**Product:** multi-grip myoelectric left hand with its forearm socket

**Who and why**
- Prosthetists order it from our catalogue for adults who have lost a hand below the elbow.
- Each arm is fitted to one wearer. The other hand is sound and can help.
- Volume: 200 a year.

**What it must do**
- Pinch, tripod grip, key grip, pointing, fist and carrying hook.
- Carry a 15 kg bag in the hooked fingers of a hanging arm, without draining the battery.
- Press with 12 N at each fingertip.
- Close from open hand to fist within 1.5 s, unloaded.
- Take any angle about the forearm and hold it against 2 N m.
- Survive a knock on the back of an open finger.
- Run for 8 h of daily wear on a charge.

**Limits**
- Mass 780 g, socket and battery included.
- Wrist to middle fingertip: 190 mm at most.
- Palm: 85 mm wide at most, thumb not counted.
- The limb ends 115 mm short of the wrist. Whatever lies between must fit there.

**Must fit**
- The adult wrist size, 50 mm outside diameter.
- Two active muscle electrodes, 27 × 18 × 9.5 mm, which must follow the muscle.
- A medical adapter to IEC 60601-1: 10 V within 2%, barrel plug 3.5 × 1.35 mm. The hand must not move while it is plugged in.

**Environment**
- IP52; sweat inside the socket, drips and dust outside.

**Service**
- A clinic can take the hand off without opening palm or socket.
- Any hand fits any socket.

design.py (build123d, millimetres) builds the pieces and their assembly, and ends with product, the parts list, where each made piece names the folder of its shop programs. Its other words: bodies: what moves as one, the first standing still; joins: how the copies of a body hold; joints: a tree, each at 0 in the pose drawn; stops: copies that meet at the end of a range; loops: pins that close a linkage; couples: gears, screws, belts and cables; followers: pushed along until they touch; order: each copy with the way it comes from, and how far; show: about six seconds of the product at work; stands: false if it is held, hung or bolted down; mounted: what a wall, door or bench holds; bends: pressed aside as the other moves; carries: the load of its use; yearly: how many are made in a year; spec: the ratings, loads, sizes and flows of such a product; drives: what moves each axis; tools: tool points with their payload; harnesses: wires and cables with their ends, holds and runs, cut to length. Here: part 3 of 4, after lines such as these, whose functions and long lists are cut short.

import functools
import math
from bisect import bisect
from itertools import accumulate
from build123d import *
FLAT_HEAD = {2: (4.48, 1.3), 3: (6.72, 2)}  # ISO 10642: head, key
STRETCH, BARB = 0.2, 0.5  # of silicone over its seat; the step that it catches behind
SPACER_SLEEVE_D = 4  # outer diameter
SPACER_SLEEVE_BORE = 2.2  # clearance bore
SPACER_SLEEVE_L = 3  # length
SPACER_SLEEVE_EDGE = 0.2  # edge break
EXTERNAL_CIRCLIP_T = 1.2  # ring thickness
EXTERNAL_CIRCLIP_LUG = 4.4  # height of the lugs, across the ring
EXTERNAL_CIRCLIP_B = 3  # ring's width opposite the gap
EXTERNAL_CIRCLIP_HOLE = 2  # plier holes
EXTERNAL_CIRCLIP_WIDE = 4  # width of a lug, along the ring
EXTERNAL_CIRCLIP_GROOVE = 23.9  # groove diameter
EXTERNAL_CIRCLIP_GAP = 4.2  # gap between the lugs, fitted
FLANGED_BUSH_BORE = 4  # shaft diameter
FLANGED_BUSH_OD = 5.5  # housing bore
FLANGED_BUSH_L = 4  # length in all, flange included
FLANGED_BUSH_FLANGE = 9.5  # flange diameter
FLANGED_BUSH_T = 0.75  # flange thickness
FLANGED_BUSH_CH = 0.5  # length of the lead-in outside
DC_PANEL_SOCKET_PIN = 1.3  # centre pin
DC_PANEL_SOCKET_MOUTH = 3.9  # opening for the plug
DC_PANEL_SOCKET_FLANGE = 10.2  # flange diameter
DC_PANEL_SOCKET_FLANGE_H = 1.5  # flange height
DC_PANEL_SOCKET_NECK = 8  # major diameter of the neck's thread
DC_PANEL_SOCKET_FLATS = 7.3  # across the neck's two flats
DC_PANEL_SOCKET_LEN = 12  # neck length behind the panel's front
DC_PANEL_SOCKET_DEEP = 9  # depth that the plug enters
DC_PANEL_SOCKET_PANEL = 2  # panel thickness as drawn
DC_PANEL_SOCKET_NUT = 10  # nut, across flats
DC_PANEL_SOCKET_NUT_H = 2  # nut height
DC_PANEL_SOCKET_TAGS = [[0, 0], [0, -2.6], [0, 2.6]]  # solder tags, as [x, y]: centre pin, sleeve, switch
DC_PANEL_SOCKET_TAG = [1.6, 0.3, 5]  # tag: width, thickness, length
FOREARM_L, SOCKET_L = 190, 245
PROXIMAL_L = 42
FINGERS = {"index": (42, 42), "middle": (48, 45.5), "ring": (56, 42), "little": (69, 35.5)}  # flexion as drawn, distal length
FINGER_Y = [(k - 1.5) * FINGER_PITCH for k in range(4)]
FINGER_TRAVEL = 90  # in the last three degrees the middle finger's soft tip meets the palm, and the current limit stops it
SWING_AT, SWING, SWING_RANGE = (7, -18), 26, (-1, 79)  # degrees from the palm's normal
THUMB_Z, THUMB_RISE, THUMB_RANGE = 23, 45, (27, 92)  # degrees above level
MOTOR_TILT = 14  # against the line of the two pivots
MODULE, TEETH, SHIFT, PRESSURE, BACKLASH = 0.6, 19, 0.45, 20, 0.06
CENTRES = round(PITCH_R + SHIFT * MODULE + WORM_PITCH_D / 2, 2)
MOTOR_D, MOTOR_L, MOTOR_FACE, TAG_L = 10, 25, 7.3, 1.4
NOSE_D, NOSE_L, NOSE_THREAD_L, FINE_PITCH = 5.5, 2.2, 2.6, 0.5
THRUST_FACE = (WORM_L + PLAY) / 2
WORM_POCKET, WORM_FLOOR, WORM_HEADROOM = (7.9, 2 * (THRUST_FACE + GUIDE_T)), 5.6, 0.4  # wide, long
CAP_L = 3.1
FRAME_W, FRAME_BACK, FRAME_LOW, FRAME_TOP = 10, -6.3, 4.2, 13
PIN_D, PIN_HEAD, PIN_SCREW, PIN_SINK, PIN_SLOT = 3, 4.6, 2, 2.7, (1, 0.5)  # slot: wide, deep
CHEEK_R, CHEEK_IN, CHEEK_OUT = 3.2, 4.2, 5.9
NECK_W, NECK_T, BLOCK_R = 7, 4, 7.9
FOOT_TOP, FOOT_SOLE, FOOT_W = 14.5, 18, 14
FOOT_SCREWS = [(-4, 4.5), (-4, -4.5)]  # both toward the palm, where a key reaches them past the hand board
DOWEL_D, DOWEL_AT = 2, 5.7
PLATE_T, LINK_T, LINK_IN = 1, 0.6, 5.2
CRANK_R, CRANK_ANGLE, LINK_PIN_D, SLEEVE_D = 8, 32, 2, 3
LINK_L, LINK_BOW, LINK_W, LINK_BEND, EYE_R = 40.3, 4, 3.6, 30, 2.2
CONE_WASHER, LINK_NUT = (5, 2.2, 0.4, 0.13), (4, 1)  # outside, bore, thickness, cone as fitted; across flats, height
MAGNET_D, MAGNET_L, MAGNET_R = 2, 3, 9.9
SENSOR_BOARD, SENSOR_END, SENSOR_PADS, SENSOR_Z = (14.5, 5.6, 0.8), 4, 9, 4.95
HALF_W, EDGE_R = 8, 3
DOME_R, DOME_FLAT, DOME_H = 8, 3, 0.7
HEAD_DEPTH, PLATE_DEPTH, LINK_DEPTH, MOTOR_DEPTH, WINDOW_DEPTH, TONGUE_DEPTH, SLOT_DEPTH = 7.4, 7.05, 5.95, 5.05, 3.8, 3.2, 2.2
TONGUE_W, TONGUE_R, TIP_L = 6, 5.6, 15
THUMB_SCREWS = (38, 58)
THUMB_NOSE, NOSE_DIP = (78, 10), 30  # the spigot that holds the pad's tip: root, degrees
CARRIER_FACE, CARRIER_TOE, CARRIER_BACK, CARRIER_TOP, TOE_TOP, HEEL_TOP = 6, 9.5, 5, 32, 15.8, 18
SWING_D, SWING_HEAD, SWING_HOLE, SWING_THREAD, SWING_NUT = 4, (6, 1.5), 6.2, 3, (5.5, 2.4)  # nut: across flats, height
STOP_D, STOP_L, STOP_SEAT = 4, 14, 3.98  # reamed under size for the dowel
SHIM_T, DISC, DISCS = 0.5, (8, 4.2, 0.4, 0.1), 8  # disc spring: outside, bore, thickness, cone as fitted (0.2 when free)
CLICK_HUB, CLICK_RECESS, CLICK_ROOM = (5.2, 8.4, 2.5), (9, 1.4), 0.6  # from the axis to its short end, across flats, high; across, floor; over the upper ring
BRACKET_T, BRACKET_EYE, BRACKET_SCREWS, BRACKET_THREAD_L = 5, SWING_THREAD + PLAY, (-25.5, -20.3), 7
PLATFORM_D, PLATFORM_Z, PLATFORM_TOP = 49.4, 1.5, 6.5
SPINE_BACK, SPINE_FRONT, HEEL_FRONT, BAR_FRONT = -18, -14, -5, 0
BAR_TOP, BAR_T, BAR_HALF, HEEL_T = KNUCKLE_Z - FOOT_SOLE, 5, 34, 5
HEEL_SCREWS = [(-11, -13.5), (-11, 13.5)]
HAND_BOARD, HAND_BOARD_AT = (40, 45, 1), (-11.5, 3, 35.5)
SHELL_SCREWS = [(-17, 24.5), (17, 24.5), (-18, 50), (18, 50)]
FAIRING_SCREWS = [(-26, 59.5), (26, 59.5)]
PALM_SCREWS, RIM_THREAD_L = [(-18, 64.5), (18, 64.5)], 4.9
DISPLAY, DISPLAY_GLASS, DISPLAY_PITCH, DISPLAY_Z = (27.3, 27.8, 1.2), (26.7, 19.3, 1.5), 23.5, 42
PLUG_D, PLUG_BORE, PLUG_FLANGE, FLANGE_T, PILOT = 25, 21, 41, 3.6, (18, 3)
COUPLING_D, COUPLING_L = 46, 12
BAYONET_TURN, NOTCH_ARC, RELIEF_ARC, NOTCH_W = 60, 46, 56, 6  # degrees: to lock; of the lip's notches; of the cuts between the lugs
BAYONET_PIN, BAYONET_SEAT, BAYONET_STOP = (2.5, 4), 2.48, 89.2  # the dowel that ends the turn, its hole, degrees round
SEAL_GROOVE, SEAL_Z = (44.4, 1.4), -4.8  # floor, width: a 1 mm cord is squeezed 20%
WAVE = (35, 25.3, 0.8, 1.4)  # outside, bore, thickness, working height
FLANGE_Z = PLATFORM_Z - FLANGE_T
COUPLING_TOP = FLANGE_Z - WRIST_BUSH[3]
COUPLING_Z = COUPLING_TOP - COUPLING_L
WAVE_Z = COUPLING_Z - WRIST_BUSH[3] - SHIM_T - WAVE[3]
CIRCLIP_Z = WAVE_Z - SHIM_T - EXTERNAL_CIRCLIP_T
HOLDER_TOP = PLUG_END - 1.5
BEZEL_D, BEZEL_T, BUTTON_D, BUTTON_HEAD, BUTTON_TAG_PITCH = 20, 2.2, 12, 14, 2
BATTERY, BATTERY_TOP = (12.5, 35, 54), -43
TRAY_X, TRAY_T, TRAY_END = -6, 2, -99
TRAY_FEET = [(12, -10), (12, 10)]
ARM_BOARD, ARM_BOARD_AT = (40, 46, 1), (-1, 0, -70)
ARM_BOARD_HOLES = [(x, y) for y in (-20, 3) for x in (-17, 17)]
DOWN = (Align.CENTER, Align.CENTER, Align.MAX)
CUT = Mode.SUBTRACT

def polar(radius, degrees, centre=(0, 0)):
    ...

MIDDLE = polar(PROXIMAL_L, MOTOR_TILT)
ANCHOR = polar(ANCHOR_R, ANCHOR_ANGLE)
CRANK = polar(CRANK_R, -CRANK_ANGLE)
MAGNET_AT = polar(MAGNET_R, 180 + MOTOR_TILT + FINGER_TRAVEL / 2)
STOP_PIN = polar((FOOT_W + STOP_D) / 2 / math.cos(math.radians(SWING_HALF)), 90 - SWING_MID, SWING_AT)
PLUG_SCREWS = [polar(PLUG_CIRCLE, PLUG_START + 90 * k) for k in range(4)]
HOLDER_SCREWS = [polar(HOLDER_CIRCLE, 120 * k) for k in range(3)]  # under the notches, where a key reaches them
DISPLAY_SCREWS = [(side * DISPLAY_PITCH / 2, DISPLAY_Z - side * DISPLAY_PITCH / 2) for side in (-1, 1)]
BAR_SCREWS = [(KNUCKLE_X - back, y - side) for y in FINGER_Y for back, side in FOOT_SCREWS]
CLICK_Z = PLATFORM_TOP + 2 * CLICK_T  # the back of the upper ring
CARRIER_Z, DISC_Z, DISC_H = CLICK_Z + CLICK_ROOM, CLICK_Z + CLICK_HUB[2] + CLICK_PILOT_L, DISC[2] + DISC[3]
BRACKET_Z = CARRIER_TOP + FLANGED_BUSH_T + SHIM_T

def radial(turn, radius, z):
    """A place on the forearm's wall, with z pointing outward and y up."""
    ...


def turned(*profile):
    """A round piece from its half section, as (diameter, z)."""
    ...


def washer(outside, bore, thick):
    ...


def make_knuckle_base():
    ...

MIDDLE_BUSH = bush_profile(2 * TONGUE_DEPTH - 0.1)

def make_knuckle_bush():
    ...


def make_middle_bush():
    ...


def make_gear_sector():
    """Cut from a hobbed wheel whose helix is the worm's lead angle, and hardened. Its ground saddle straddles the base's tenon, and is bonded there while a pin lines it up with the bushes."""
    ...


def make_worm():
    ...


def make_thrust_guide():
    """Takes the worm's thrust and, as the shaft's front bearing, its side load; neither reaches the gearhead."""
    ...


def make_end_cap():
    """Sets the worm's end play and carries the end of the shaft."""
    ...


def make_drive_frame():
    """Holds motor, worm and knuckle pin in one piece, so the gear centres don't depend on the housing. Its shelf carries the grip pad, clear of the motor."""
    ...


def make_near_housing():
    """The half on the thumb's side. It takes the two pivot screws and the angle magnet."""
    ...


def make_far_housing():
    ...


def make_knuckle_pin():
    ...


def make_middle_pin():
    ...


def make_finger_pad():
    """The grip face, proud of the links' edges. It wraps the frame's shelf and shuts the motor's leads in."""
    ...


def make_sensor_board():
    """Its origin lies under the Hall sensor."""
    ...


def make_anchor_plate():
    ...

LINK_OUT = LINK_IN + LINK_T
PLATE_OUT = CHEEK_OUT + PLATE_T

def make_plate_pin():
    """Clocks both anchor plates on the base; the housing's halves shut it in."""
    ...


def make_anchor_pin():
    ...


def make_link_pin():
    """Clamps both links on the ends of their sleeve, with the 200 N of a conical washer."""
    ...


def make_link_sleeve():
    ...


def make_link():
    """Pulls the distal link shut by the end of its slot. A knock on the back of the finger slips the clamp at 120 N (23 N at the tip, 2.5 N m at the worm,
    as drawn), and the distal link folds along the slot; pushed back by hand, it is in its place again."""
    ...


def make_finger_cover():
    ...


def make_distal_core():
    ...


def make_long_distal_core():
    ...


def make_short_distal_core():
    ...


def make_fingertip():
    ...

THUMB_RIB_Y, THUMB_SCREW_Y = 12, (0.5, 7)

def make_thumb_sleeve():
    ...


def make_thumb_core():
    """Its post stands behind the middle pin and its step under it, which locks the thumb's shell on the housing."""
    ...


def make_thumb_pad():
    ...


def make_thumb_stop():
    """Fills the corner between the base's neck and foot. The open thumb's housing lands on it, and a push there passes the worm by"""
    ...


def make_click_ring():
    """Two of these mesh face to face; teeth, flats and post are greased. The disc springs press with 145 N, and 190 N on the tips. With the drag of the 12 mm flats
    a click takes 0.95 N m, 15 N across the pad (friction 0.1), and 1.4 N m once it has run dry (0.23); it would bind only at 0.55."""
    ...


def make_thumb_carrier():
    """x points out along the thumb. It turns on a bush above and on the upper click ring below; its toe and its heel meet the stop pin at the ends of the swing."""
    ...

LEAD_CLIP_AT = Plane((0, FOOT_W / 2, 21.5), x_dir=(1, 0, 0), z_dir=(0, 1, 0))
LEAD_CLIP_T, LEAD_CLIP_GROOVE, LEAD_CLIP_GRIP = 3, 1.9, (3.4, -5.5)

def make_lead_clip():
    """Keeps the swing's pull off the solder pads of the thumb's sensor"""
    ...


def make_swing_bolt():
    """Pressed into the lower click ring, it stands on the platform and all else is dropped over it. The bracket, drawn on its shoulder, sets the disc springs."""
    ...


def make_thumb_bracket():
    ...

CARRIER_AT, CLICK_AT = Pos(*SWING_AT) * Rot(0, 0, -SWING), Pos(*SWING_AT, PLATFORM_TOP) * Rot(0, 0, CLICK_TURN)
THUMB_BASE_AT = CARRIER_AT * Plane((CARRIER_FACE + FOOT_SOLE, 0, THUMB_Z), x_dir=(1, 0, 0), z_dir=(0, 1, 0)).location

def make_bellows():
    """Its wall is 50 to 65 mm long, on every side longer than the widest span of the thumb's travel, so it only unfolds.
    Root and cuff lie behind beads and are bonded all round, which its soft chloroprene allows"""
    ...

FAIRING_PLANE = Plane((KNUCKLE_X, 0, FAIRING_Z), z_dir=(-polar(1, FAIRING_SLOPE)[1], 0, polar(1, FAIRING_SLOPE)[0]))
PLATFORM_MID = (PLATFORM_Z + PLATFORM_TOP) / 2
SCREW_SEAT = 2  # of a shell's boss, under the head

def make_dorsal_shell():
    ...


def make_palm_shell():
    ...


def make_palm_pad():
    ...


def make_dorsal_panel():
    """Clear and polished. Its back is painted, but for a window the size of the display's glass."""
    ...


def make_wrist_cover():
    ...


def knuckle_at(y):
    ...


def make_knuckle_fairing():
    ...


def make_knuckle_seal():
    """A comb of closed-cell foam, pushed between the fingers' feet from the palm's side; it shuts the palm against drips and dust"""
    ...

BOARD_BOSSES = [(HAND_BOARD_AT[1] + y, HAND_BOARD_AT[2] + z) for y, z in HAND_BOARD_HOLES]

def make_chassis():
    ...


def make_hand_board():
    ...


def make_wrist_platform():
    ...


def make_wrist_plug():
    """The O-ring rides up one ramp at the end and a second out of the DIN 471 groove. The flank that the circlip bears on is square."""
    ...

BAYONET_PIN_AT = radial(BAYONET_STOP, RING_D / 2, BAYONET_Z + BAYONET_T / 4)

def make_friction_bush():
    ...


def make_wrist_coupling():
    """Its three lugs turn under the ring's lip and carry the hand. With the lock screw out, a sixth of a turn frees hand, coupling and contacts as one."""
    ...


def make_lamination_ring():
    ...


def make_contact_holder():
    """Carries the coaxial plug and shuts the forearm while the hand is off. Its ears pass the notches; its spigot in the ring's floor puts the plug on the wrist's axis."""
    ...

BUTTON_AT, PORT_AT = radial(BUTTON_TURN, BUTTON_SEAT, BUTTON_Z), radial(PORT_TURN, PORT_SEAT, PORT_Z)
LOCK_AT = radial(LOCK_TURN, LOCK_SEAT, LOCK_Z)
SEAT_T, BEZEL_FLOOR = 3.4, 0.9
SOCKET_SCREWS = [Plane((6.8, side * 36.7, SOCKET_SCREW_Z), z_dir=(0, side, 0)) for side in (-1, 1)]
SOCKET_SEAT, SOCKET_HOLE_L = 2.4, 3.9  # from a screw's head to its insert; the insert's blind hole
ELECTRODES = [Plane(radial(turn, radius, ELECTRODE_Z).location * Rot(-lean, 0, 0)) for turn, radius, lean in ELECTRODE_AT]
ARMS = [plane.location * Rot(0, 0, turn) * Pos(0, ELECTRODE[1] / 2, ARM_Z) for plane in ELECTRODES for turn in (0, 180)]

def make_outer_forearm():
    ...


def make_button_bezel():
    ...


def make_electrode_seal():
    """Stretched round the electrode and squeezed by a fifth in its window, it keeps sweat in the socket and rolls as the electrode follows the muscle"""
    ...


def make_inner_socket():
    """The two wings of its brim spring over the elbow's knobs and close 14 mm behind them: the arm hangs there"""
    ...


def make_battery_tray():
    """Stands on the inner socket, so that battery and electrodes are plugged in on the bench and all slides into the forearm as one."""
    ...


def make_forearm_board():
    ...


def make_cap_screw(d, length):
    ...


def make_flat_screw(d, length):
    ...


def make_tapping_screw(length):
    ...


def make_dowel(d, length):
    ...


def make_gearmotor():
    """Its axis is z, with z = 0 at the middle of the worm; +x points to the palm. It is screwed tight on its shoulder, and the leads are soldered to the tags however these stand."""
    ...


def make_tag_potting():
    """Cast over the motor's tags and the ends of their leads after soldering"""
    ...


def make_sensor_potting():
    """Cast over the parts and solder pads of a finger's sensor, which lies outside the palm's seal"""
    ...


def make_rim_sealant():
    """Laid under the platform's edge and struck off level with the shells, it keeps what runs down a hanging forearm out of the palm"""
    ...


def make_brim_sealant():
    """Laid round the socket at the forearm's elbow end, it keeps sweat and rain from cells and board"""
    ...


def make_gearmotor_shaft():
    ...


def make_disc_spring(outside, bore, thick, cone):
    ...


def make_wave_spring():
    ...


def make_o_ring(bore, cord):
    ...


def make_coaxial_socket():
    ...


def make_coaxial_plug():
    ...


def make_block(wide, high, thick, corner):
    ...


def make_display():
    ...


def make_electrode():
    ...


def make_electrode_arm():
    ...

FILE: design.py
def make_dust_plug():
    return turned((2, -4), (DC_PANEL_SOCKET_MOUTH - 0.6, -4), (DC_PANEL_SOCKET_MOUTH + STRETCH, -3), (DC_PANEL_SOCKET_MOUTH + STRETCH, 0), (9, 0), (9, 0.6), (7, 1.2), (0, 1.2), (0, -0.5), (2, -0.5))


def make_nut(d, flats, high):
    with BuildPart() as nut:
        with BuildSketch():
            RegularPolygon(flats / 2, 6, major_radius=False, rotation=30)
            Circle(d / 2, mode=CUT)
        extrude(amount=high)
    return nut.part


def make_button_body():
    with BuildPart() as button:
        add(turned((0, -18), (10.5, -18), (10.5, -12), (BUTTON_D, -12), (BUTTON_D, 0), (BUTTON_HEAD, 0), (BUTTON_HEAD, 1.2), (BUTTON_HEAD - 1, 1.5), (9.1, 1.5), (9.1, -2), (10.1, -2), (10.1, -4.5), (0, -4.5)))
        with Locations((0, 0, -18)), GridLocations(BUTTON_TAG_PITCH, 0, 5, 1):  # two tags for the contact, three for the lamp
            Box(0.5, 2, 4, align=DOWN)
    return button.part


def make_button_cap():
    return turned((0, -3), (10, -3), (10, -2), (9, -2), (9, 2), (8, 2.5), (0, 2.7))


def make_spacer_sleeve_sleeve():
    with BuildPart() as sleeve:
        Cylinder(SPACER_SLEEVE_D / 2, SPACER_SLEEVE_L, align=(Align.CENTER, Align.CENTER, Align.MIN))
        chamfer(sleeve.edges().filter_by(GeomType.CIRCLE), SPACER_SLEEVE_EDGE)
        Cylinder(SPACER_SLEEVE_BORE / 2, SPACER_SLEEVE_L, align=(Align.CENTER, Align.CENTER, Align.MIN), mode=Mode.SUBTRACT)
    return sleeve.part


def make_external_circlip_ring():
    inner = EXTERNAL_CIRCLIP_GROOVE / 2  # it sits on the groove's floor
    across = EXTERNAL_CIRCLIP_GAP / 2 + EXTERNAL_CIRCLIP_WIDE / 2  # from the middle to a plier hole
    with BuildPart() as ring:
        with BuildSketch() as flat:
            with Locations((0, 0.2 * EXTERNAL_CIRCLIP_B)):
                Circle(inner + 0.8 * EXTERNAL_CIRCLIP_B)  # off centre: the ring thins towards its lugs
            with Locations((-across, -0.6 * inner), (across, -0.6 * inner)):
                Rectangle(EXTERNAL_CIRCLIP_WIDE, inner + EXTERNAL_CIRCLIP_LUG, align=(Align.CENTER, Align.MAX))
            Circle(inner + EXTERNAL_CIRCLIP_LUG, mode=Mode.INTERSECT)
            Circle(inner, mode=Mode.SUBTRACT)
            Rectangle(EXTERNAL_CIRCLIP_GAP, inner + 2 * EXTERNAL_CIRCLIP_LUG, align=(Align.CENTER, Align.MAX), mode=Mode.SUBTRACT)
            fillet(flat.vertices(), 0.15 * EXTERNAL_CIRCLIP_B)
            down = math.sqrt((inner + EXTERNAL_CIRCLIP_LUG - EXTERNAL_CIRCLIP_HOLE) ** 2 - across**2)
            with Locations((-across, -down), (across, -down)):
                Circle(EXTERNAL_CIRCLIP_HOLE / 2, mode=Mode.SUBTRACT)  # for the pliers
        extrude(amount=EXTERNAL_CIRCLIP_T)
    return ring.part

def make_flanged_bush_bush():
    with BuildPart() as bush:
        with Locations((0, 0, FLANGED_BUSH_T - FLANGED_BUSH_L)):
            Cylinder(FLANGED_BUSH_OD / 2, FLANGED_BUSH_L, align=(Align.CENTER, Align.CENTER, Align.MIN))
        chamfer(bush.edges().filter_by(GeomType.CIRCLE).sort_by(Axis.Z)[0], FLANGED_BUSH_CH, FLANGED_BUSH_CH * math.tan(math.radians(30)), reference=bush.faces().filter_by(GeomType.CYLINDER)[0])
        Cylinder(FLANGED_BUSH_FLANGE / 2, FLANGED_BUSH_T, align=(Align.CENTER, Align.CENTER, Align.MIN))
        Cylinder(FLANGED_BUSH_BORE / 2, 3 * FLANGED_BUSH_L, mode=Mode.SUBTRACT)
        rims = bush.edges().filter_by(GeomType.CIRCLE)
        chamfer(rims.group_by(Axis.Z)[-1].sort_by(SortBy.RADIUS)[0], 0.3 * FLANGED_BUSH_T)
        fillet(rims.group_by(Axis.Z)[-1].sort_by(SortBy.RADIUS)[-1], 0.2 * FLANGED_BUSH_T)
    return bush.part


def make_dc_panel_socket_body():
    with BuildPart() as body:
        Cylinder(DC_PANEL_SOCKET_NECK / 2, DC_PANEL_SOCKET_LEN, align=(Align.CENTER, Align.CENTER, Align.MAX))
        Box(DC_PANEL_SOCKET_NECK, DC_PANEL_SOCKET_FLATS, 2 * DC_PANEL_SOCKET_LEN, mode=Mode.INTERSECT)  # two flats keep it from turning
        Cylinder(DC_PANEL_SOCKET_FLANGE / 2, DC_PANEL_SOCKET_FLANGE_H, align=(Align.CENTER, Align.CENTER, Align.MIN))
        chamfer(body.edges().group_by(Axis.Z)[-1], 0.5)
        with Locations((0, 0, DC_PANEL_SOCKET_FLANGE_H)):
            Cylinder(DC_PANEL_SOCKET_MOUTH / 2, DC_PANEL_SOCKET_DEEP, align=(Align.CENTER, Align.CENTER, Align.MAX), mode=Mode.SUBTRACT)
    return body.part


def make_dc_panel_socket_metal():
    wide, thick, long = DC_PANEL_SOCKET_TAG
    with BuildPart() as metal:
        with Locations((0, 0, DC_PANEL_SOCKET_FLANGE_H - DC_PANEL_SOCKET_DEEP)):
            Cylinder(DC_PANEL_SOCKET_PIN / 2, DC_PANEL_SOCKET_DEEP - 1, align=(Align.CENTER, Align.CENTER, Align.MIN))
        fillet(metal.edges().group_by(Axis.Z)[-1], 0.3 * DC_PANEL_SOCKET_PIN)
        for x, y in DC_PANEL_SOCKET_TAGS:
            with Locations((x, y, -DC_PANEL_SOCKET_LEN - long / 2)):
                Box(wide, thick, long)
            with Locations(Location((x, y, -DC_PANEL_SOCKET_LEN - 0.65 * long), (90, 0, 0))):
                Cylinder(0.28 * wide, 2, mode=Mode.SUBTRACT)  # wire eye
    return metal.part


def make_dc_panel_socket_nut():
    with BuildPart() as nut:
        with BuildSketch(Plane.XY.offset(-DC_PANEL_SOCKET_PANEL)):
            RegularPolygon(DC_PANEL_SOCKET_NUT / 2, 6, major_radius=False, rotation=30)
            Circle(DC_PANEL_SOCKET_NECK / 2 + 0.02, mode=Mode.SUBTRACT)
        extrude(amount=-DC_PANEL_SOCKET_NUT_H)
    return nut.part


# ---------------------------------------------------------------- places

def middle_joint(flexion):
    """The four-bar, in the base's frame: where the distal link and the coupling link lie."""
    pivot = polar(PROXIMAL_L, -flexion)
    reach = math.dist(pivot, ANCHOR)
    crank = math.degrees(math.atan2(ANCHOR[1] - pivot[1], ANCHOR[0] - pivot[0]) + math.acos((reach**2 + CRANK_R**2 - LINK_L**2) / (2 * reach * CRANK_R)))
    pin = polar(CRANK_R, crank, pivot)
    return Pos(*pivot) * Rot(0, 0, crank + CRANK_ANGLE), Pos(*ANCHOR) * Rot(0, 0, math.degrees(math.atan2(pin[1] - ANCHOR[1], pin[0] - ANCHOR[0])))


def facing(point, direction):
    return HAND * Plane(point, z_dir=direction).location


def spot(place, x=0, y=0, z=0):
    return [round(v, 4) for v in (place * Pos(x, y, z)).position]


def way(place, x=0, y=0, z=0):
    return [round(v, 6) for v in (place * Pos(x, y, z)).position - place.position]


HAND, FLIP = Pos(0, 0, SOCKET_L), Rot(180, 0, 0)
DIGITS = [*FINGERS, "thumb"]
CARRIER = HAND * CARRIER_AT
TURNS = [flexion + MOTOR_TILT for flexion, _ in FINGERS.values()] + [THUMB_RISE]
BASES = [HAND * knuckle_at(y) for y in FINGER_Y] + [HAND * THUMB_BASE_AT]
PROXIMALS = [base * Rot(0, 0, -turn) for base, turn in zip(BASES, TURNS)]
MOTORS = [p * Plane((0, CENTRES, 0), x_dir=(0, -1, 0), z_dir=(1, 0, 0)).location for p in PROXIMALS]
WORMS = [m * Rot(0, 0, TEETH * (turn + 90)) for m, turn in zip(MOTORS, TURNS)]
DISTALS, LINKS = ([base * middle_joint(flexion)[k] for base, (flexion, _) in zip(BASES, FINGERS.values())] for k in (0, 1))
SENSORS = [b * Plane((-FOOT_TOP, 0, SENSOR_Z), x_dir=(0, -1, 0), z_dir=(1, 0, 0)).location for b in BASES]
BUTTON, PORT = HAND * BUTTON_AT.location, HAND * PORT_AT.location
SCREEN, LEAD_CLIP = HAND * radial(180, SPACER_SLEEVE_L - SPINE_BACK, DISPLAY_Z).location, CARRIER * LEAD_CLIP_AT.location
SUNK = (PIN_HEAD - FLAT_HEAD[2][0]) / 2

if __name__ == "__main__":
    base, knuckle_bush, sector, sensor = make_knuckle_base(), make_knuckle_bush(), make_gear_sector(), make_sensor_board()
    frame, motor, shaft, worm, guide, end_cap = make_drive_frame(), make_gearmotor(), make_gearmotor_shaft(), make_worm(), make_thrust_guide(), make_end_cap()
    near, far, pad, magnet = make_near_housing(), make_far_housing(), make_finger_pad(), make_dowel(MAGNET_D, MAGNET_L)
    knuckle_pin, middle_pin, pivot_screw = make_knuckle_pin(), make_middle_pin(), make_flat_screw(2, 5)
    plate, anchor_pin, plate_pin, link, link_pin = make_anchor_plate(), make_anchor_pin(), make_plate_pin(), make_link(), make_link_pin()
    link_sleeve, link_washer, link_nut = make_link_sleeve(), make_disc_spring(*CONE_WASHER), make_nut(LINK_PIN_D, *LINK_NUT)
    cover, distal, middle_bush, tip = make_finger_cover(), make_distal_core(), make_middle_bush(), make_fingertip()
    base_screw, carrier_screw, bracket_screw = (make_cap_screw(2.5, length) for length in (8, 14, 10))
    small_screw, board_screw, heel_screw, plug_screw, socket_screw = make_cap_screw(2, 6), make_cap_screw(2, 4), make_flat_screw(3, 10), make_flat_screw(3, 8), make_flat_screw(3, 6)
    electrode_seal, tag_potting, sensor_potting = make_electrode_seal(), make_tag_potting(), make_sensor_potting()
    click_ring, disc, electrode_arm = make_click_ring(), make_disc_spring(*DISC), make_electrode_arm()
    friction_bush, wrist_shim, spacer, display_screw = make_friction_bush(), washer(35, PLUG_D, SHIM_T), make_spacer_sleeve_sleeve(), make_cap_screw(2, 8)
    electrode, tray_insert, socket_insert = make_electrode(), turned((2, -3), (3, -3), (3, 0), (2, 0)), turned((3, -3), (4, -3), (4, 0), (3, 0))

    assembly = Compound(children=[
        HAND * make_outer_forearm(),  # Outer forearm-1
        HAND * make_inner_socket(),  # Inner socket-1
        HAND * make_brim_sealant(),  # Brim sealant-1
        *[HAND * p.location * socket_screw for p in SOCKET_SCREWS],  # Socket screw
        *[HAND * p.offset(-SOCKET_SEAT).location * socket_insert for p in SOCKET_SCREWS],  # Socket insert
        *[HAND * p.location * electrode for p in ELECTRODES],  # Electrode
        *[HAND * p.location * electrode_seal for p in ELECTRODES],  # Electrode seal
        *[HAND * place * electrode_arm for place in ARMS],  # Electrode arm
        BUTTON * make_button_bezel(),  # Button bezel-1
        BUTTON * Pos(0, 0, BEZEL_FLOOR) * make_button_body(),  # Power button-1
        BUTTON * Pos(0, 0, BEZEL_FLOOR) * make_button_cap(),  # Button cap-1
        BUTTON * Pos(0, 0, -SEAT_T) * make_nut(BUTTON_D, 14, -3),  # Button nut-1
        PORT * make_dc_panel_socket_body(),  # Charge socket-1
        PORT * make_dc_panel_socket_metal(),  # Charge contacts-1
        PORT * Pos(0, 0, DC_PANEL_SOCKET_PANEL - SEAT_T) * make_dc_panel_socket_nut(),  # Charge socket nut-1
        PORT * Pos(0, 0, DC_PANEL_SOCKET_FLANGE_H) * make_dust_plug(),  # Dust plug-1
        HAND * make_battery_tray(),  # Battery tray-1
        *[HAND * Pos(x, y, TRAY_END) * tray_insert for x, y in TRAY_FEET],  # Foot insert
        *[HAND * Pos(x, y, TRAY_END + TRAY_T) * small_screw for x, y in TRAY_FEET],  # Foot screw
        HAND * Pos(TRAY_X - BATTERY[0] / 2, 0, BATTERY_TOP - BATTERY[2]) * make_block(*BATTERY, 2),  # Battery-1
        HAND * Pos(ARM_BOARD_AT) * Plane.YZ.location * make_forearm_board(),  # Forearm board-1
        *[facing((ARM_BOARD_AT[0], y, ARM_BOARD_AT[2] + z), (1, 0, 0)) * tray_insert for y, z in ARM_BOARD_HOLES],  # Tray insert
        *[facing((ARM_BOARD_AT[0] + ARM_BOARD[2], y, ARM_BOARD_AT[2] + z), (1, 0, 0)) * board_screw for y, z in ARM_BOARD_HOLES],  # Tray screw
        HAND * make_lamination_ring(),  # Lamination ring-1
        HAND * BAYONET_PIN_AT.location * FLIP * make_dowel(*BAYONET_PIN),  # Bayonet pin-1
        HAND * LOCK_AT.location * heel_screw,  # Wrist lock screw-1
        HAND * make_contact_holder(),  # Contact holder-1
        HAND * make_coaxial_plug(),  # Coaxial plug-1
        *[HAND * Pos(x, y, HOLDER_TOP) * small_screw for x, y in HOLDER_SCREWS],  # Holder screw
        HAND * make_wrist_coupling(),  # Wrist coupling-1
        HAND * Pos(0, 0, SEAL_Z) * make_o_ring(44, 1),  # Coupling seal-1
        HAND * Pos(0, 0, COUPLING_TOP) * FLIP * friction_bush,  # Friction bush-1
        HAND * Pos(0, 0, COUPLING_Z) * friction_bush,  # Friction bush-2
        HAND * Pos(0, 0, COUPLING_Z + COUPLING_L / 2) * make_o_ring(24.5, 1.8),  # Wrist seal-1
        *[HAND * Pos(0, 0, z) * wrist_shim for z in (WAVE_Z + WAVE[3], WAVE_Z - SHIM_T)],  # Wrist shim
        HAND * Pos(0, 0, WAVE_Z) * make_wave_spring(),  # Wave spring-1
        HAND * Pos(0, 0, CIRCLIP_Z) * make_external_circlip_ring(),  # Circlip-1
        HAND * make_wrist_plug(),  # Wrist plug-1
        *[facing((x, y, FLANGE_Z + 0.1), (0, 0, -1)) * plug_screw for x, y in PLUG_SCREWS],  # Plug screw
        HAND * make_coaxial_socket(),  # Coaxial socket-1
        HAND * make_wrist_platform(),  # Wrist platform-1
        *[facing((x, y, PLATFORM_Z + 0.1), (0, 0, -1)) * heel_screw for x, y in HEEL_SCREWS],  # Heel screw
        HAND * make_chassis(),  # Chassis-1
        HAND * Pos(HAND_BOARD_AT) * Plane.YZ.location * make_hand_board(),  # Hand board-1
        *[facing((HAND_BOARD_AT[0] + HAND_BOARD[2], y, z), (1, 0, 0)) * small_screw for y, z in BOARD_BOSSES],  # Board screw
        SCREEN * make_display(),  # Display-1
        *[facing((SPINE_BACK, y, z), (-1, 0, 0)) * spacer for y, z in DISPLAY_SCREWS],  # Display spacer
        *[facing((SPINE_BACK - SPACER_SLEEVE_L - DISPLAY[2], y, z), (-1, 0, 0)) * display_screw for y, z in DISPLAY_SCREWS],  # Display screw
        HAND * make_knuckle_fairing(),  # Knuckle fairing-1
        *[facing((SPINE_BACK - SCREW_SEAT, y, z), (-1, 0, 0)) * small_screw for y, z in FAIRING_SCREWS],  # Fairing screw
        HAND * Pos(0, 0, BAR_TOP) * make_knuckle_seal(),  # Knuckle seal-1
        HAND * make_dorsal_shell(),  # Dorsal shell-1
        *[facing((SPINE_BACK - SCREW_SEAT, y, z), (-1, 0, 0)) * small_screw for y, z in SHELL_SCREWS],  # Dorsal screw
        HAND * make_dorsal_panel(),  # Dorsal panel-1
        HAND * make_wrist_cover(),  # Wrist cover-1
        HAND * make_palm_shell(),  # Palm shell-1
        HAND * make_palm_pad(),  # Palm pad-1
        *[facing((BAR_FRONT + SCREW_SEAT, y, z), (1, 0, 0)) * small_screw for y, z in PALM_SCREWS],  # Palm screw
        HAND * radial(0, PLATFORM_D / 2 + 1.8, PLATFORM_MID).location * make_flat_screw(2, 6),  # Rim screw-1
        HAND * make_rim_sealant(),  # Rim sealant-1
        HAND * make_thumb_bracket(),  # Thumb bracket-1
        *[facing((SPINE_BACK, y, BRACKET_Z + BRACKET_T / 2), (-1, 0, 0)) * bracket_screw for y in BRACKET_SCREWS],  # Bracket screw
        HAND * Pos(*STOP_PIN, PLATFORM_Z) * make_dowel(STOP_D, STOP_L),  # Stop pin-1
        HAND * Pos(*SWING_AT) * make_swing_bolt(),  # Swing bolt-1
        HAND * Pos(*SWING_AT, BRACKET_Z + BRACKET_T) * make_nut(SWING_THREAD, *SWING_NUT),  # Swing nut-1
        HAND * Pos(*SWING_AT, BRACKET_Z - SHIM_T) * washer(8, SWING_D, SHIM_T),  # Swing shim-1
        HAND * CLICK_AT * click_ring,  # Click ring-1
        CARRIER * Pos(0, 0, CLICK_Z) * Rot(0, 0, 90) * FLIP * click_ring,  # Click ring-2
        *[CARRIER * Pos(0, 0, DISC_Z + (k + k % 2) * DISC_H) * Rot(180 * k, 0, 0) * disc for k in range(DISCS)],  # Disc spring
        CARRIER * make_thumb_carrier(),  # Thumb carrier-1
        CARRIER * Pos(0, 0, CARRIER_TOP) * make_flanged_bush_bush(),  # Swing bush-1
        *[CARRIER * Pos(-CARRIER_BACK, side, THUMB_Z - back) * Rot(0, -90, 0) * carrier_screw for back, side in FOOT_SCREWS],  # Carrier screw
        LEAD_CLIP * make_lead_clip(),  # Lead clip-1
        LEAD_CLIP * Pos(0, 0, LEAD_CLIP_T) * small_screw,  # Clip screw-1
        *[facing((x, y, BAR_TOP - BAR_T), (0, 0, -1)) * base_screw for x, y in BAR_SCREWS],  # Base screw
        *[b * base for b in BASES],  # Knuckle base
        *[b * side * Pos(0, 0, -PLATE_OUT) * knuckle_bush for b in BASES for side in (FLIP, Pos())],  # Knuckle bush
        *[b * sector for b in BASES],  # Gear sector
        *[s * sensor for s in SENSORS],  # Sensor board
        *[s * Pos(0, 0, SENSOR_BOARD[2]) * sensor_potting for s in SENSORS[:4]],  # Sensor potting
        BASES[4] * Pos(0, 0, -NECK_T / 2) * make_thumb_stop(),  # Thumb stop-1
        *[p * frame for p in PROXIMALS],  # Drive frame
        *[m * motor for m in MOTORS],  # Gearmotor
        *[m * Pos(0, 0, MOTOR_FACE + MOTOR_L) * tag_potting for m in MOTORS],  # Tag potting
        *[w * shaft for w in WORMS],  # Gearmotor shaft
        *[w * worm for w in WORMS],  # Worm
        *[m * Pos(0, 0, THRUST_FACE) * guide for m in MOTORS],  # Thrust guide
        *[m * Pos(0, 0, -THRUST_FACE - CAP_L) * end_cap for m in MOTORS],  # End cap
        *[p * near for p in PROXIMALS],  # Near housing
        *[p * far for p in PROXIMALS],  # Far housing
        *[p * Pos(*MAGNET_AT, SLOT_DEPTH) * magnet for p in PROXIMALS],  # Magnet
        *[p * pad for p in PROXIMALS],  # Finger pad
        *[p * knuckle_pin for p in PROXIMALS],  # Knuckle pin
        *[p * Pos(*MIDDLE) * middle_pin for p in PROXIMALS],  # Middle pin
        *[p * Pos(at) * pivot_screw for p in PROXIMALS for at in ((0, 0, HALF_W + DOME_H - SUNK), (*MIDDLE, HALF_W - SUNK))],  # Pivot screw
        *[b * Pos(0, 0, z) * plate for b in BASES[:4] for z in (CHEEK_OUT, -PLATE_OUT)],  # Anchor plate
        *[b * Pos(*ANCHOR) * side * Pos(0, 0, CHEEK_OUT) * anchor_pin for b in BASES[:4] for side in (Pos(), FLIP)],  # Anchor pin
        *[b * Pos(-DOWEL_AT, 0) * plate_pin for b in BASES[:4]],  # Plate pin
        *[k * Pos(0, 0, z) * link for k in LINKS for z in (LINK_IN, -LINK_IN - LINK_T)],  # Link
        *[d * Pos(*CRANK) * FLIP * link_pin for d in DISTALS],  # Link pin
        *[d * Pos(*CRANK) * link_sleeve for d in DISTALS],  # Link sleeve
        *[d * Pos(*CRANK, LINK_OUT) * link_washer for d in DISTALS],  # Link washer
        *[d * Pos(*CRANK, -LINK_OUT) * FLIP * link_nut for d in DISTALS],  # Link nut
        *[p * cover for p in PROXIMALS],  # Finger cover
        DISTALS[0] * distal,  # Distal core-1
        DISTALS[1] * make_long_distal_core(),  # Long distal core-1
        DISTALS[2] * distal,  # Distal core-2
        DISTALS[3] * make_short_distal_core(),  # Short distal core-1
        *[d * Pos(0, 0, -MIDDLE_BUSH[-1][1] / 2) * middle_bush for d in DISTALS],  # Middle bush
        *[d * Pos(length - TIP_L, 0, 0) * tip for d, (_, length) in zip(DISTALS, FINGERS.values())],  # Fingertip
        PROXIMALS[4] * make_thumb_sleeve(),  # Thumb sleeve-1
        PROXIMALS[4] * make_thumb_core(),  # Thumb core-1
        PROXIMALS[4] * Pos(THUMB_SCREWS[0], THUMB_SCREW_Y[0]) * Rot(90, 0, 0) * make_tapping_screw(16),  # Thumb lock screw-1
        PROXIMALS[4] * Pos(THUMB_SCREWS[1], THUMB_SCREW_Y[1]) * Rot(90, 0, 0) * make_tapping_screw(9.5),  # Thumb core screw-1
        PROXIMALS[4] * make_thumb_pad(),  # Thumb pad-1
        HAND * make_bellows(),  # Bellows-1
    ])


# ---------------------------------------------------------------- the product

def made(material, finish, *names, **more):
    return {name: {"folder": name.lower().replace(" ", "_"), "material": material, "finish": finish, **more} for name in names}


def bought(what, *names, **more):
    return {name: {"bought": what, **more} for name in names}


def thread(male, d, pitch, start, end):
    return {"male": male, "d": d, "pitch": pitch, "from": list(start), "to": list(end)}


def copies(name, count, first=1):
    return [f"{name}-{k}" for k in range(first, first + count)]


def put(what, direction=None, travel=20, **more):
    return {"put": [what] if isinstance(what, str) else what, **({"from": list(direction), "travel": travel} if direction else {}), **more}


def group(name, *steps):
    return {"group": name, "steps": list(steps)}


def hinge(name, on, moves, at, axis, **more):
    return {"name": name, "type": "hinge", "on": on, "moves": moves, "at": at, "axis": axis, **more}


ABOVE, BELOW, FRONT, BACK = (0, 0, 1), (0, 0, -1), (1, 0, 0), (-1, 0, 0)
BLACK, WHITE, PALE = "#121216 paint", "#f1f1f1 paint", "#d8d8da plastic"
GEARMOTOR = "planetary gear motor 10 mm, coreless, 7.4 V, 125:1, 240 rpm without load, 0.045 N m at 0.25 A, 0.14 N m peak at 0.7 A"
MOTOR_AMPS = 0.7  # the limit of each bridge
BUTTON_NAME = "panel push button 12 mm, latching, domed, 2 A, lit by a red and green LED with common anode"
PORT_NAME = "DC barrel socket, panel 3.5 x 1.35, M8, 12 V 1 A"
ELECTRODE_NAME = "active EMG electrode 27 x 18 x 9.5, 3.3 V 1 mA, with two elastic suspension arms and leads"
DISTAL_COPIES = ["Distal core-1", "Long distal core-1", "Distal core-2", "Short distal core-1"]

pieces = {
    **made("aluminium 7075-T6", BLACK, "Knuckle base", "Near housing", "Far housing"),
    **made("aluminium 7075-T6", "aluminium", "Chassis", "Wrist platform", "Thumb carrier", "Thumb bracket", "Thumb stop"),
    **made("aluminium 7075-T6", "aluminium", "Drive frame", threads=[thread(False, NOSE_D, FINE_PITCH, (FRAME_BACK, CENTRES, 0), (-WORM_POCKET[1] / 2, CENTRES, 0))]),
    **made("aluminium 6061-T6", "aluminium", "Wrist coupling", "Lamination ring"),
    **made("aluminium 6061-T6", "#c99c7c paint", "Button bezel"),
    **made("phosphor bronze", "bronze", "Knuckle bush", "Middle bush", "Thrust guide", "Anchor pin"),
    **made("phosphor bronze", "bronze", "End cap", threads=[thread(True, NOSE_D, FINE_PITCH, (0, 0, 0), (0, 0, CAP_L))]),
    **made("stainless steel 420", "stainless steel", "Knuckle pin", "Worm", "Gear sector", "Click ring"),
    **made("aluminium 7075-T6", "hard-anodised aluminium", "Wrist plug"),  # its sizes are those over the layer
    **made("stainless steel 303", "stainless steel", "Middle pin", "Link pin", "Link sleeve", "Plate pin", "Swing bolt"),
    **made("stainless spring steel 301", "stainless steel", "Anchor plate"),
    **made("stainless spring steel 301", "blackened steel", "Link"),
    **made("acetal (POM)", "white plastic", "Friction bush"),
    **made("aluminium 6061-T6", "aluminium", "Contact holder"),
    **made("PA12", BLACK, "Dorsal shell", "Palm shell", "Wrist cover", "Finger cover", "Thumb sleeve", "Thumb core"),
    **made("PA12", WHITE, "Knuckle fairing", "Outer forearm"),
    **made("PA12", PALE, "Distal core", "Long distal core", "Short distal core", "Inner socket", "Battery tray", "Lead clip"),
    **made("resin", "clear", "Dorsal panel", inside=WHITE),
    **made("silicone", PALE, "Fingertip", "Thumb pad", "Electrode seal"),
    **made("rubber CR", "#232429 plastic", "Bellows"),
    **made("rubber NBR", "#48484c plastic", "Finger pad", "Palm pad"),
    **made("foam", "black plastic", "Knuckle seal"),
    **made("FR4", "green plastic", "Hand board", "Forearm board", "Sensor board"),
    **bought(GEARMOTOR, "Gearmotor", material="steel", finish="nickel", grams=9, threads=[thread(True, NOSE_D, FINE_PITCH, (0, 0, MOTOR_FACE), (0, 0, MOTOR_FACE - NOSE_L))]),
    **bought(GEARMOTOR, "Gearmotor shaft", material="hardened steel", finish="steel", grams=0.7),
    **bought("silicone potting compound, neutral cure", "Tag potting", "Sensor potting", material="silicone", finish="black plastic"),
    **bought("silicone sealant, neutral cure, medical grade, peels off for service", "Rim sealant", "Brim sealant", material="silicone", finish=PALE),
    **bought("MAGNET 2x3", "Magnet"),
    **bought("ISO10642 M2x5", "Pivot screw", finish="stainless steel"),
    **bought("ISO10642 M2x6", "Rim screw"),
    **bought("ISO10642 M3x6", "Socket screw", finish="stainless steel"),
    **bought("ISO10642 M3x8", "Plug screw"),
    **bought("ISO10642 M3x10", "Heel screw", "Wrist lock screw", finish="stainless steel"),
    **bought("ISO4762 M2x4", "Tray screw"),
    **bought("ISO4762 M2x6", "Board screw", "Fairing screw", "Dorsal screw", "Palm screw", "Clip screw", "Holder screw", "Foot screw"),
    **bought("ISO4762 M2x8", "Display screw"),
    **bought("ISO4762 M2.5x8", "Base screw"),
    **bought("ISO4762 M2.5x10", "Bracket screw"),
    **bought("ISO4762 M2.5x14", "Carrier screw"),
    **bought("TAPPING 2.2x16", "Thumb lock screw"),
    **bought("TAPPING 2.2x9.5", "Thumb core screw"),
    **bought("ISO2338 4x14", "Stop pin"),
    **bought("ISO2338 2.5x4", "Bayonet pin"),
    **bought("ISO4032 M3", "Swing nut"),
    **bought("ISO4035 M2", "Link nut", finish="stainless steel"),
    **bought("conical spring washer DIN 6796 M2, 5 x 2.2 x 0.4, free height 0.6", "Link washer", material="stainless spring steel", finish="stainless steel", grams=0.05, flexible=True),
    **bought("INSERT M2x3", "Tray insert", "Foot insert"),
    **bought("INSERT M3x3", "Socket insert"),
    **bought("ORING 24.5x1.8", "Wrist seal", material="rubber NBR"),
    **bought("ORING 44x1", "Coupling seal", material="rubber NBR"),
    **bought("round spacer M2 x 3, bore 2.2, outside 4, nylon", "Display spacer", material="pa6", finish="natural white nylon", grams=0.03),
    **bought("flanged plain bush 4 x 5.5 x 4, flange 9.5, plastic", "Swing bush", material="filled pa6 with solid lubricant", finish="dark grey plastic", grams=0.1),
    **bought("shim ring 4 x 8 x 0.5, steel, DIN 988", "Swing shim", material="steel", finish="steel", grams=0.15),
    **bought("shim ring 25 x 35 x 0.5, steel, DIN 988", "Wrist shim", material="steel", finish="steel", grams=1.85),
    **bought("disc spring DIN 2093 A, 8 x 4.2 x 0.4, 210 N", "Disc spring", material="spring steel 51CrV4", finish="phosphated, dark grey", grams=0.11, flexible=True),
    **bought("wave spring washer 25 x 35 x 0.8, free height 2.2, 480 N", "Wave spring", material="spring steel", finish="bright steel", grams=2.9, flexible=True),
    **bought("shaft circlip DIN 471 25 x 1.2, groove 23.9 x 1.3", "Circlip", material="spring steel", finish="blackened spring steel", grams=1.8, flexible=True),
    **bought(BUTTON_NAME, "Power button", material="aluminium", finish="#c99c7c paint", grams=4, threads=[thread(True, BUTTON_D, 0.75, (0, 0, 0), (0, 0, -12))]),
    **bought(BUTTON_NAME, "Button cap", material="PC", finish="#1f9a6c plastic", grams=0.4),
    **bought(BUTTON_NAME, "Button nut", material="nickel brass", finish="nickel", grams=1.1, threads=[thread(False, BUTTON_D, 0.75, (0, 0, 0), (0, 0, -3))]),
    **bought(PORT_NAME, "Charge socket", material="pa6, glass-filled", finish="black plastic", grams=0.8, threads=[thread(True, DC_PANEL_SOCKET_NECK, 0.75, (0, 0, -12), (0, 0, 0))]),
    **bought(PORT_NAME, "Charge contacts", material="brass, nickel-plated", finish="nickel", grams=0.15),
    **bought(PORT_NAME, "Charge socket nut", material="brass, nickel-plated", finish="nickel", grams=0.6, threads=[thread(False, DC_PANEL_SOCKET_NECK, 0.75, (0, 0, -3.9), (0, 0, -2.1))]),
    **bought("coaxial wrist socket 12.5 mm, 4 sliding poles, 8 A, with leads", "Coaxial socket", material="ABS", finish="black plastic", grams=4),
    **bought("coaxial wrist plug, 4 poles, 8 A, with leads", "Coaxial plug", material="ABS", finish="black plastic", grams=3),
    **bought("lithium polymer battery 2S 603450, 7.4 V, 1200 mAh, 10 A, with protection board, balancer, thermistor and leads", "Battery", material="foil pouch, lithium polymer", finish="#2f5fae plastic", grams=46),
    **bought(ELECTRODE_NAME, "Electrode", material="ABS", finish="grey plastic", grams=4.5),
    **bought(ELECTRODE_NAME, "Electrode arm", material="rubber", finish="grey plastic", grams=0.07),
    **bought("dust plug for a 3.5 x 1.35 barrel jack, silicone", "Dust plug", material="silicone", finish="white plastic", grams=0.12),
    **bought("OLED display module 0.96 inch, I2C, 3.3 V 20 mA, with leads", "Display", material="glass", finish="black plastic", grams=4),
}

bodies = {
    "forearm": ["Outer forearm-1"],
    "palm": ["Chassis-1", "Wrist platform-1", "Wrist plug-1", "Coaxial socket-1", "Wave spring-1", "Circlip-1", "Hand board-1", "Display-1", "Knuckle fairing-1", "Knuckle seal-1", "Dorsal shell-1",
             "Dorsal panel-1", "Wrist cover-1", "Palm shell-1", "Palm pad-1", "Rim screw-1", "Rim sealant-1", "Thumb bracket-1", "Stop pin-1", "Swing bolt-1", "Swing nut-1", "Swing shim-1", "Click ring-1", "Bellows-1",
             *copies("Base screw", 8), *[c for name in ("Plug screw", "Board screw", "Dorsal screw") for c in copies(name, 4)],
             *[c for name in ("Wrist shim", "Heel screw", "Fairing screw", "Palm screw", "Bracket screw", "Display spacer", "Display screw") for c in copies(name, 2)]],
    "carrier": ["Thumb carrier-1", "Thumb stop-1", "Swing bush-1", "Lead clip-1", "Clip screw-1", *copies("Disc spring", DISCS), *copies("Carrier screw", 2)],
    "click": ["Click ring-2"],
    "button": ["Button cap-1"],
    "dust plug": ["Dust plug-1"],
}

joins = [
    ["Lamination ring-1", "Outer forearm-1", "glue"], ["Coaxial socket-1", "Wrist plug-1", "glue"], ["Coaxial plug-1", "Contact holder-1", "glue"], ["Click ring-1", "Wrist platform-1", "glue"],
    ["Wrist cover-1", "Dorsal shell-1", "glue"], ["Palm pad-1", "Palm shell-1", "glue"], ["Thumb stop-1", "Knuckle base-5", "glue"],
    ["Battery-1", "Battery tray-1", "glue"], ["Dorsal panel-1", "Dorsal shell-1", "glue"],  # double-sided tape that peels off
    ["Palm shell-1", "Dorsal shell-1", "glue"], *[[c, "Knuckle fairing-1", "glue"] for c in ("Dorsal shell-1", "Palm shell-1")],  # a sealant that peels off fills the seams
    *[["Rim sealant-1", c, "glue"] for c in ("Wrist platform-1", "Palm shell-1", "Dorsal shell-1")], *[["Brim sealant-1", c, "glue"] for c in ("Outer forearm-1", "Inner socket-1")],
    *[["Bellows-1", c, "glue"] for c in ("Palm shell-1", "Dorsal shell-1")],  # its bead is bonded in a groove that runs round both shells
    ["Stop pin-1", "Wrist platform-1", "press"], ["Swing bolt-1", "Click ring-1", "press"], ["Swing bush-1", "Thumb carrier-1", "press"], ["Bayonet pin-1", "Lamination ring-1", "press"],
    ["Circlip-1", "Wrist plug-1", "snap"], ["Thumb pad-1", "Thumb core-1", "snap"], *[[c, "Inner socket-1", "snap"] for c in copies("Electrode arm", 4)],
    *[[c, "Inner socket-1", "press"] for c in copies("Socket insert", 2) + copies("Foot insert", 2)],  # knurled, and melted in
    *[[c, "Battery tray-1", "press"] for c in copies("Tray insert", 4)],  # knurled, and melted in
    *[[c, "Wrist coupling-1", "press"] for c in copies("Friction bush", 2)],
]

joints = [
    hinge("wrist", "forearm", "palm", spot(HAND, z=COUPLING_Z + COUPLING_L / 2), ABOVE, holds_by=["Friction bush-1", "Wrist plug-1"]),  # 480 N of the wave spring: 2.9 N m; a click of the thumb asks 1.2, or 1.8 when dry
    hinge("thumb swing", "palm", "carrier", spot(CARRIER, z=THUMB_Z), BELOW, range=[a - SWING for a in SWING_RANGE], holds_by=["Click ring-2", "Click ring-1"]),
    {"name": "detent", "type": "slide", "on": "carrier", "moves": "click", "at": spot(CARRIER, z=DISC_Z), "axis": ABOVE, "range": [0, CLICK_ROOM]},
    {"name": "button", "type": "slide", "on": "forearm", "moves": "button", "at": spot(BUTTON), "axis": way(BUTTON, z=-1), "range": [0, 1.5]},
    {"name": "dust plug", "type": "slide", "on": "forearm", "moves": "dust plug", "at": spot(PORT), "axis": way(PORT, z=1), "range": [0, 8], "comes_out": True, "holds_by": ["Dust plug-1", "Charge socket-1"]},
]
loops, couples, drives, digit_steps = [], [], [], []

for k, digit in enumerate(DIGITS):
    one, two = (lambda name: f"{name}-{k + 1}"), (lambda name: copies(name, 2, 2 * k + 1))
    root, proximal, parent = BASES[k], PROXIMALS[k], "palm" if digit in FINGERS else "carrier"
    near_side, far_side, rear, closing = way(root, z=1), way(root, z=-1), way(proximal, x=-1), way(root, z=-1)
    travel = [-FINGERS[digit][0], FINGER_TRAVEL - FINGERS[digit][0]] if digit in FINGERS else [a - THUMB_RISE for a in THUMB_RANGE]
    first = {} if digit in FINGERS else {"after": {"index": -FINGERS["index"][0]}}  # the opposed thumb meets a bent index before its travel ends
    bodies[parent] += [one("Knuckle base"), one("Gear sector"), one("Sensor board"), *two("Knuckle bush")]
    bodies[digit] = [*map(one, ("Near housing", "Far housing", "Drive frame", "Gearmotor", "Tag potting", "End cap", "Magnet", "Finger pad", "Finger cover", "Knuckle pin", "Middle pin", "Thrust guide")), *two("Pivot screw")]
    bodies[f"{digit} worm"] = [one("Worm"), one("Gearmotor shaft")]
    joins += [[one("Sensor board"), one("Knuckle base"), "glue"], [one("Magnet"), one("Near housing"), "glue"], [one("Finger pad"), one("Drive frame"), "glue"],
              [one("Finger cover"), one("Near housing"), "glue"], [one("Thrust guide"), one("Drive frame"), "press"], [one("Tag potting"), one("Gearmotor"), "glue"],
              # Threadlocker that a tool breaks: on the motor; on the cap, once the end play is set; on the pivot screws
              *[[c, one("Drive frame"), "glue"] for c in (one("Gearmotor"), one("End cap"))], *[[c, one(pin), "glue"] for c, pin in zip(two("Pivot screw"), ("Knuckle pin", "Middle pin"))],
              [one("Gear sector"), one("Knuckle base"), "glue"], *[[c, one("Knuckle base"), "press"] for c in two("Knuckle bush")]]
    joints += [hinge(digit, parent, digit, spot(root), closing, range=travel, **first), hinge(f"{digit} worm", digit, f"{digit} worm", spot(MOTORS[k]), way(proximal, x=1))]
    couples.append({"follows": f"{digit} worm", "drive": digit, "ratio": TEETH, "between": [one("Worm"), one("Gear sector")]})
    # 240 rpm / 19 = 76 degrees a second. 0.14 N m x 19 x 0.36 (chromed worm on hardened steel, MoS2 grease, friction 0.1, thrust face included) = 0.95 N m
    # at the 0.7 A limit: 7 N at the tip of a straight finger, 9 N in a pinch, 11 N at the thumb's pad.
    # A quarter of 15 kg in a finger's crook asks up to 2 N m, the links' pull included, which the worm holds without current: 350 N on the middle of one tooth
    # is 720 MPa at its root, where the hardened steel yields at 1300. Teeth, pin and tenon give way at about 9 N m: 70 N on one fingertip, 105 N on the thumb's.
    drives.append({"joint": digit, "by": [one("Gearmotor"), one("Gearmotor shaft")], "rated": 0.3, "peak": 0.95, "speed": 76, "brake": True})
    anchoring, linkage = [], []
    if digit in FINGERS:
        core = DISTAL_COPIES[k]
        bodies["palm"] += [*two("Anchor plate"), *two("Anchor pin"), one("Plate pin"), one("Sensor potting")]
        bodies[f"{digit} distal"] = [core, one("Middle bush"), one("Fingertip")]
        bodies[f"{digit} links"] = [*two("Link"), *map(one, ("Link pin", "Link sleeve", "Link washer", "Link nut"))]
        joins += [[one("Sensor potting"), one("Sensor board"), "glue"], [one("Middle bush"), core, "glue"], [one("Fingertip"), core, "snap"], *[[a, b, "press"] for a, b in zip(two("Anchor pin"), two("Anchor plate"))],
                  [one("Link nut"), one("Link pin"), "glue"]]  # threadlocker, once the slip is set
        joints += [hinge(f"{digit} middle joint", digit, f"{digit} distal", spot(DISTALS[k]), closing), hinge(f"{digit} anchor", "palm", f"{digit} links", spot(LINKS[k]), closing)]
        loops.append({"between": [f"{digit} links", f"{digit} distal"], "at": spot(DISTALS[k], *CRANK), "axis": closing})
        anchoring += [put(one("Sensor potting"), in_place="poured"), put(one("Plate pin"), far_side)]
        for plate_copy, pin_copy, link_copy, out, inward in zip(two("Anchor plate"), two("Anchor pin"), two("Link"), (near_side, far_side), (far_side, near_side)):
            digit_steps.append(group(f"pinned {plate_copy}", put(plate_copy), put(pin_copy, inward, 5)))
            anchoring += [put(f"@pinned {plate_copy}", out, 10), put(link_copy, path=[[2 * v for v in inward], way(root, x=25)])]
        digit_steps.append(group(f"{digit} tip", put(core), put([one("Middle bush"), one("Link sleeve")], far_side, 12), put(one("Fingertip"), way(DISTALS[k], x=1), 15)))
        digit_steps.append(group(f"{digit} clamp", put(one("Link pin")), put(one("Link washer"), far_side)))
        linkage = [put(f"@{digit} tip", way(proximal, x=1)), put(f"@{digit} clamp", near_side), put(one("Link nut"), far_side, 6)]
    else:
        anchoring.append(put("Thumb stop-1", way(root, y=1), 10))
    digit_steps += [
        group(f"{digit} drive", put(one("Drive frame")), put(one("Thrust guide"), path=[way(proximal, x=-3), way(proximal, y=12)]), put(one("Worm"), way(proximal, y=1), 12),
              put([one("Gearmotor"), one("Gearmotor shaft")], way(proximal, x=1), 40), put(one("End cap"), rear), put(one("Tag potting"), in_place="poured")),
        group(f"{digit} near half", put(one("Near housing")), put(one("Magnet"), far_side, 10)),
        group(f"{digit} module", put(one("Knuckle base")), put(two("Knuckle bush")[0], near_side, 10), put(two("Knuckle bush")[1], far_side, 10), put(one("Gear sector"), way(root, x=1)),
              put(one("Sensor board"), near_side, 10), *anchoring, put(f"@{digit} drive", way(proximal, y=1), 25), *linkage, put(one("Far housing"), far_side),
              put([one("Knuckle pin"), one("Middle pin")], far_side), put(one("Finger pad"), way(proximal, y=-1), 8),  # the pins go in while the near side is open
              put(f"@{digit} near half", near_side), put(two("Pivot screw"), near_side, 10), put(one("Finger cover"), way(proximal, y=1), 10)),
    ]

bodies["thumb"] += ["Thumb sleeve-1", "Thumb core-1", "Thumb pad-1", "Thumb lock screw-1", "Thumb core screw-1"]
THUMB_OUT, THUMB_IN = way(PROXIMALS[4], x=1), way(PROXIMALS[4], y=-1)

order = [
    *digit_steps,
    group("thumb unit", put("Thumb carrier-1"), put("Swing bush-1", ABOVE),
          put("@thumb module", way(CARRIER, x=1)), put(copies("Carrier screw", 2), way(CARRIER, x=-1)), put("Lead clip-1", way(LEAD_CLIP, z=1)), put("Clip screw-1", way(LEAD_CLIP, z=1))),
    group("plug unit", put("Wrist plug-1"), put("Coaxial socket-1", ABOVE, 40)),
    group("coupling unit", put("Wrist coupling-1"), put("Friction bush-2", BELOW), put("Wrist seal-1", ABOVE), put("Friction bush-1", ABOVE), put("Coupling seal-1", ABOVE)),
    group("post unit", put("Click ring-1"), put("Swing bolt-1", BELOW, 45)),
    group("platform unit", put("Wrist platform-1"), put("Stop pin-1", ABOVE), put("@post unit", ABOVE), put("Click ring-2", ABOVE, 40), *[put(c, ABOVE, 35) for c in copies("Disc spring", DISCS)],
          put("@thumb unit", ABOVE, 35), put("Swing shim-1", ABOVE, 12), put("Thumb bracket-1", ABOVE, 12), put("Swing nut-1", ABOVE, 8)),
    group("hand", put("Chassis-1"), put("Knuckle fairing-1", ABOVE, 30), put(copies("Fairing screw", 2), BACK),
          *[step for k, finger in enumerate(FINGERS) for step in (put(f"@{finger} module", ABOVE, 70), put(copies("Base screw", 2, 2 * k + 1), path=[[0, 0, -9], [30, 0, 0]]))],
          put("Hand board-1", FRONT, 30), put(copies("Board screw", 4), FRONT), put(copies("Display spacer", 2), BACK), put("Display-1", BACK), put(copies("Display screw", 2), BACK),
          put("Knuckle seal-1", FRONT, 28), put("@platform unit", BELOW, 45), put(copies("Heel screw", 2), BELOW), put(copies("Bracket screw", 2), BACK),
          put("@plug unit", BELOW), put(copies("Plug screw", 4), BELOW, 30),
          put("Dorsal shell-1", (-FAIRING_PLANE.z_dir.Z, 0, FAIRING_PLANE.z_dir.X), 50), put(copies("Dorsal screw", 4), BACK), put("Wrist cover-1", BACK), put("Dorsal panel-1", BACK),
          put("Palm shell-1", turn={"at": spot(HAND, 25, -20, 90), "axis": [-1, -3, -1], "angle": 75}, path=[[35, 0, 10], [10, -90, 25]]),  # swung in over the thumb
          put([*copies("Palm screw", 2), "Rim screw-1"], FRONT), put("Rim sealant-1", in_place="poured"), put("Palm pad-1", path=[[7, 0, 0], [0, 70, 0]]),
          put("Bellows-1", THUMB_OUT, 70), put("Thumb sleeve-1", THUMB_OUT, 40), put("Thumb core-1", THUMB_IN, 25),
          put(["Thumb lock screw-1", "Thumb core screw-1"], path=[way(PROXIMALS[4], y=-23), way(PROXIMALS[4], z=-50)]), put("Thumb pad-1", way(PROXIMALS[4], *polar(1, -2 * NOSE_DIP)), 14),
          put("@coupling unit", BELOW, 30), put("Wrist shim-1", BELOW), put("Wave spring-1", BELOW), put("Wrist shim-2", BELOW), put("Circlip-1", BELOW)),
    group("tray unit", put("Battery tray-1"), put(copies("Tray insert", 4), FRONT), put("Forearm board-1", FRONT), put(copies("Tray screw", 4), FRONT), put("Battery-1", BACK)),
    *[group(f"electrode {k + 1}", put([f"Electrode-{k + 1}", *copies("Electrode arm", 2, 2 * k + 1)]), put(f"Electrode seal-{k + 1}", way(plane.location, z=-1), 8)) for k, plane in enumerate(ELECTRODES)],
    group("socket unit", put("Inner socket-1"), put("Socket insert-1", (0, -1, 0)), put("Socket insert-2", (0, 1, 0)), put(copies("Foot insert", 2), ABOVE),
          *[put(f"@electrode {k + 1}", way(plane.location, z=1)) for k, plane in enumerate(ELECTRODES)],
          put("@tray unit", ABOVE), put(copies("Foot screw", 2), ABOVE, 10)),
    group("contact unit", put("Contact holder-1"), put("Coaxial plug-1", ABOVE)),
    group("ring unit", put("Lamination ring-1"), put("Bayonet pin-1", way(BAYONET_PIN_AT.location, z=1))),
    put("Outer forearm-1"),
    put("Button bezel-1", way(BUTTON, z=1)), put(["Power button-1", "Button cap-1"], way(BUTTON, z=1), 30), put("Button nut-1", path=[way(BUTTON, z=-28), [0, 0, 60]]),
    put(["Charge socket-1", "Charge contacts-1"], way(PORT, z=1), 25), put("Charge socket nut-1", path=[way(PORT, z=-26), [0, 0, 90]]), put("Dust plug-1", way(PORT, z=1)),
    put("@ring unit", ABOVE, 35), put("@socket unit", BELOW, 160), put("Socket screw-1", (0, -1, 0)), put("Socket screw-2", (0, 1, 0)), put("Brim sealant-1", in_place="poured"),
    put("@contact unit", ABOVE, 45), put(copies("Holder screw", 3), ABOVE, 35),  # the last three plugs go straight down through the open wrist before it
    put("@hand", turn={"at": spot(HAND), "axis": list(ABOVE), "angle": -BAYONET_TURN}, path=[[0, 0, 40]]), put("Wrist lock screw-1", way(LOCK_AT.location, z=1)),
]

# Electrics
# Rails: CELLS, 7.4 V from the battery (10 A) through a slow 5 A fuse; VM, behind the MOSFET that the power button works, 1.3 A with all
#   five motors at rated load and 3.5 A for the half second of the hardest grip; +3V3, from a 250 mA regulator on each of the two main boards.
# Each gear motor: one H-bridge of the hand board, limited to 0.7 A, by its digit's harness (1 A contacts, 1.1 A leads), which also serves the knuckle's Hall sensor.
# Display: I2C of the hand board. Electrodes: two analogue inputs of the forearm board.
# Charge socket: 10 V within 2% from a medical adapter (IEC 60601-1, two means of patient protection), through a 1 A fuse, a clamp and a diode to the charger chip,
#   which needs 9 to 10 V and gives 0.5 A up to 8.4 V, and only while the pack's thermistor reads 0 to 45 C. The button's return passes the socket's switch,
#   so any plug in the socket cuts drives and electrodes. The charger lights the button from the adapter: red while charging, green when full, both at a fault.
# Wrist: VM, ground and the serial line between the boards, on the four 8 A poles of the coaxial plug; 10 A plugs and AWG20 from the cells to the bridges.


def in_hand(*points):
    return [spot(HAND, *p) for p in points]


def lead(copy, at, out, row, pitch, by="lead"):
    return {"on": copy, "by": by, "at": at, "out": list(out), "row": list(row), "pitch": pitch}
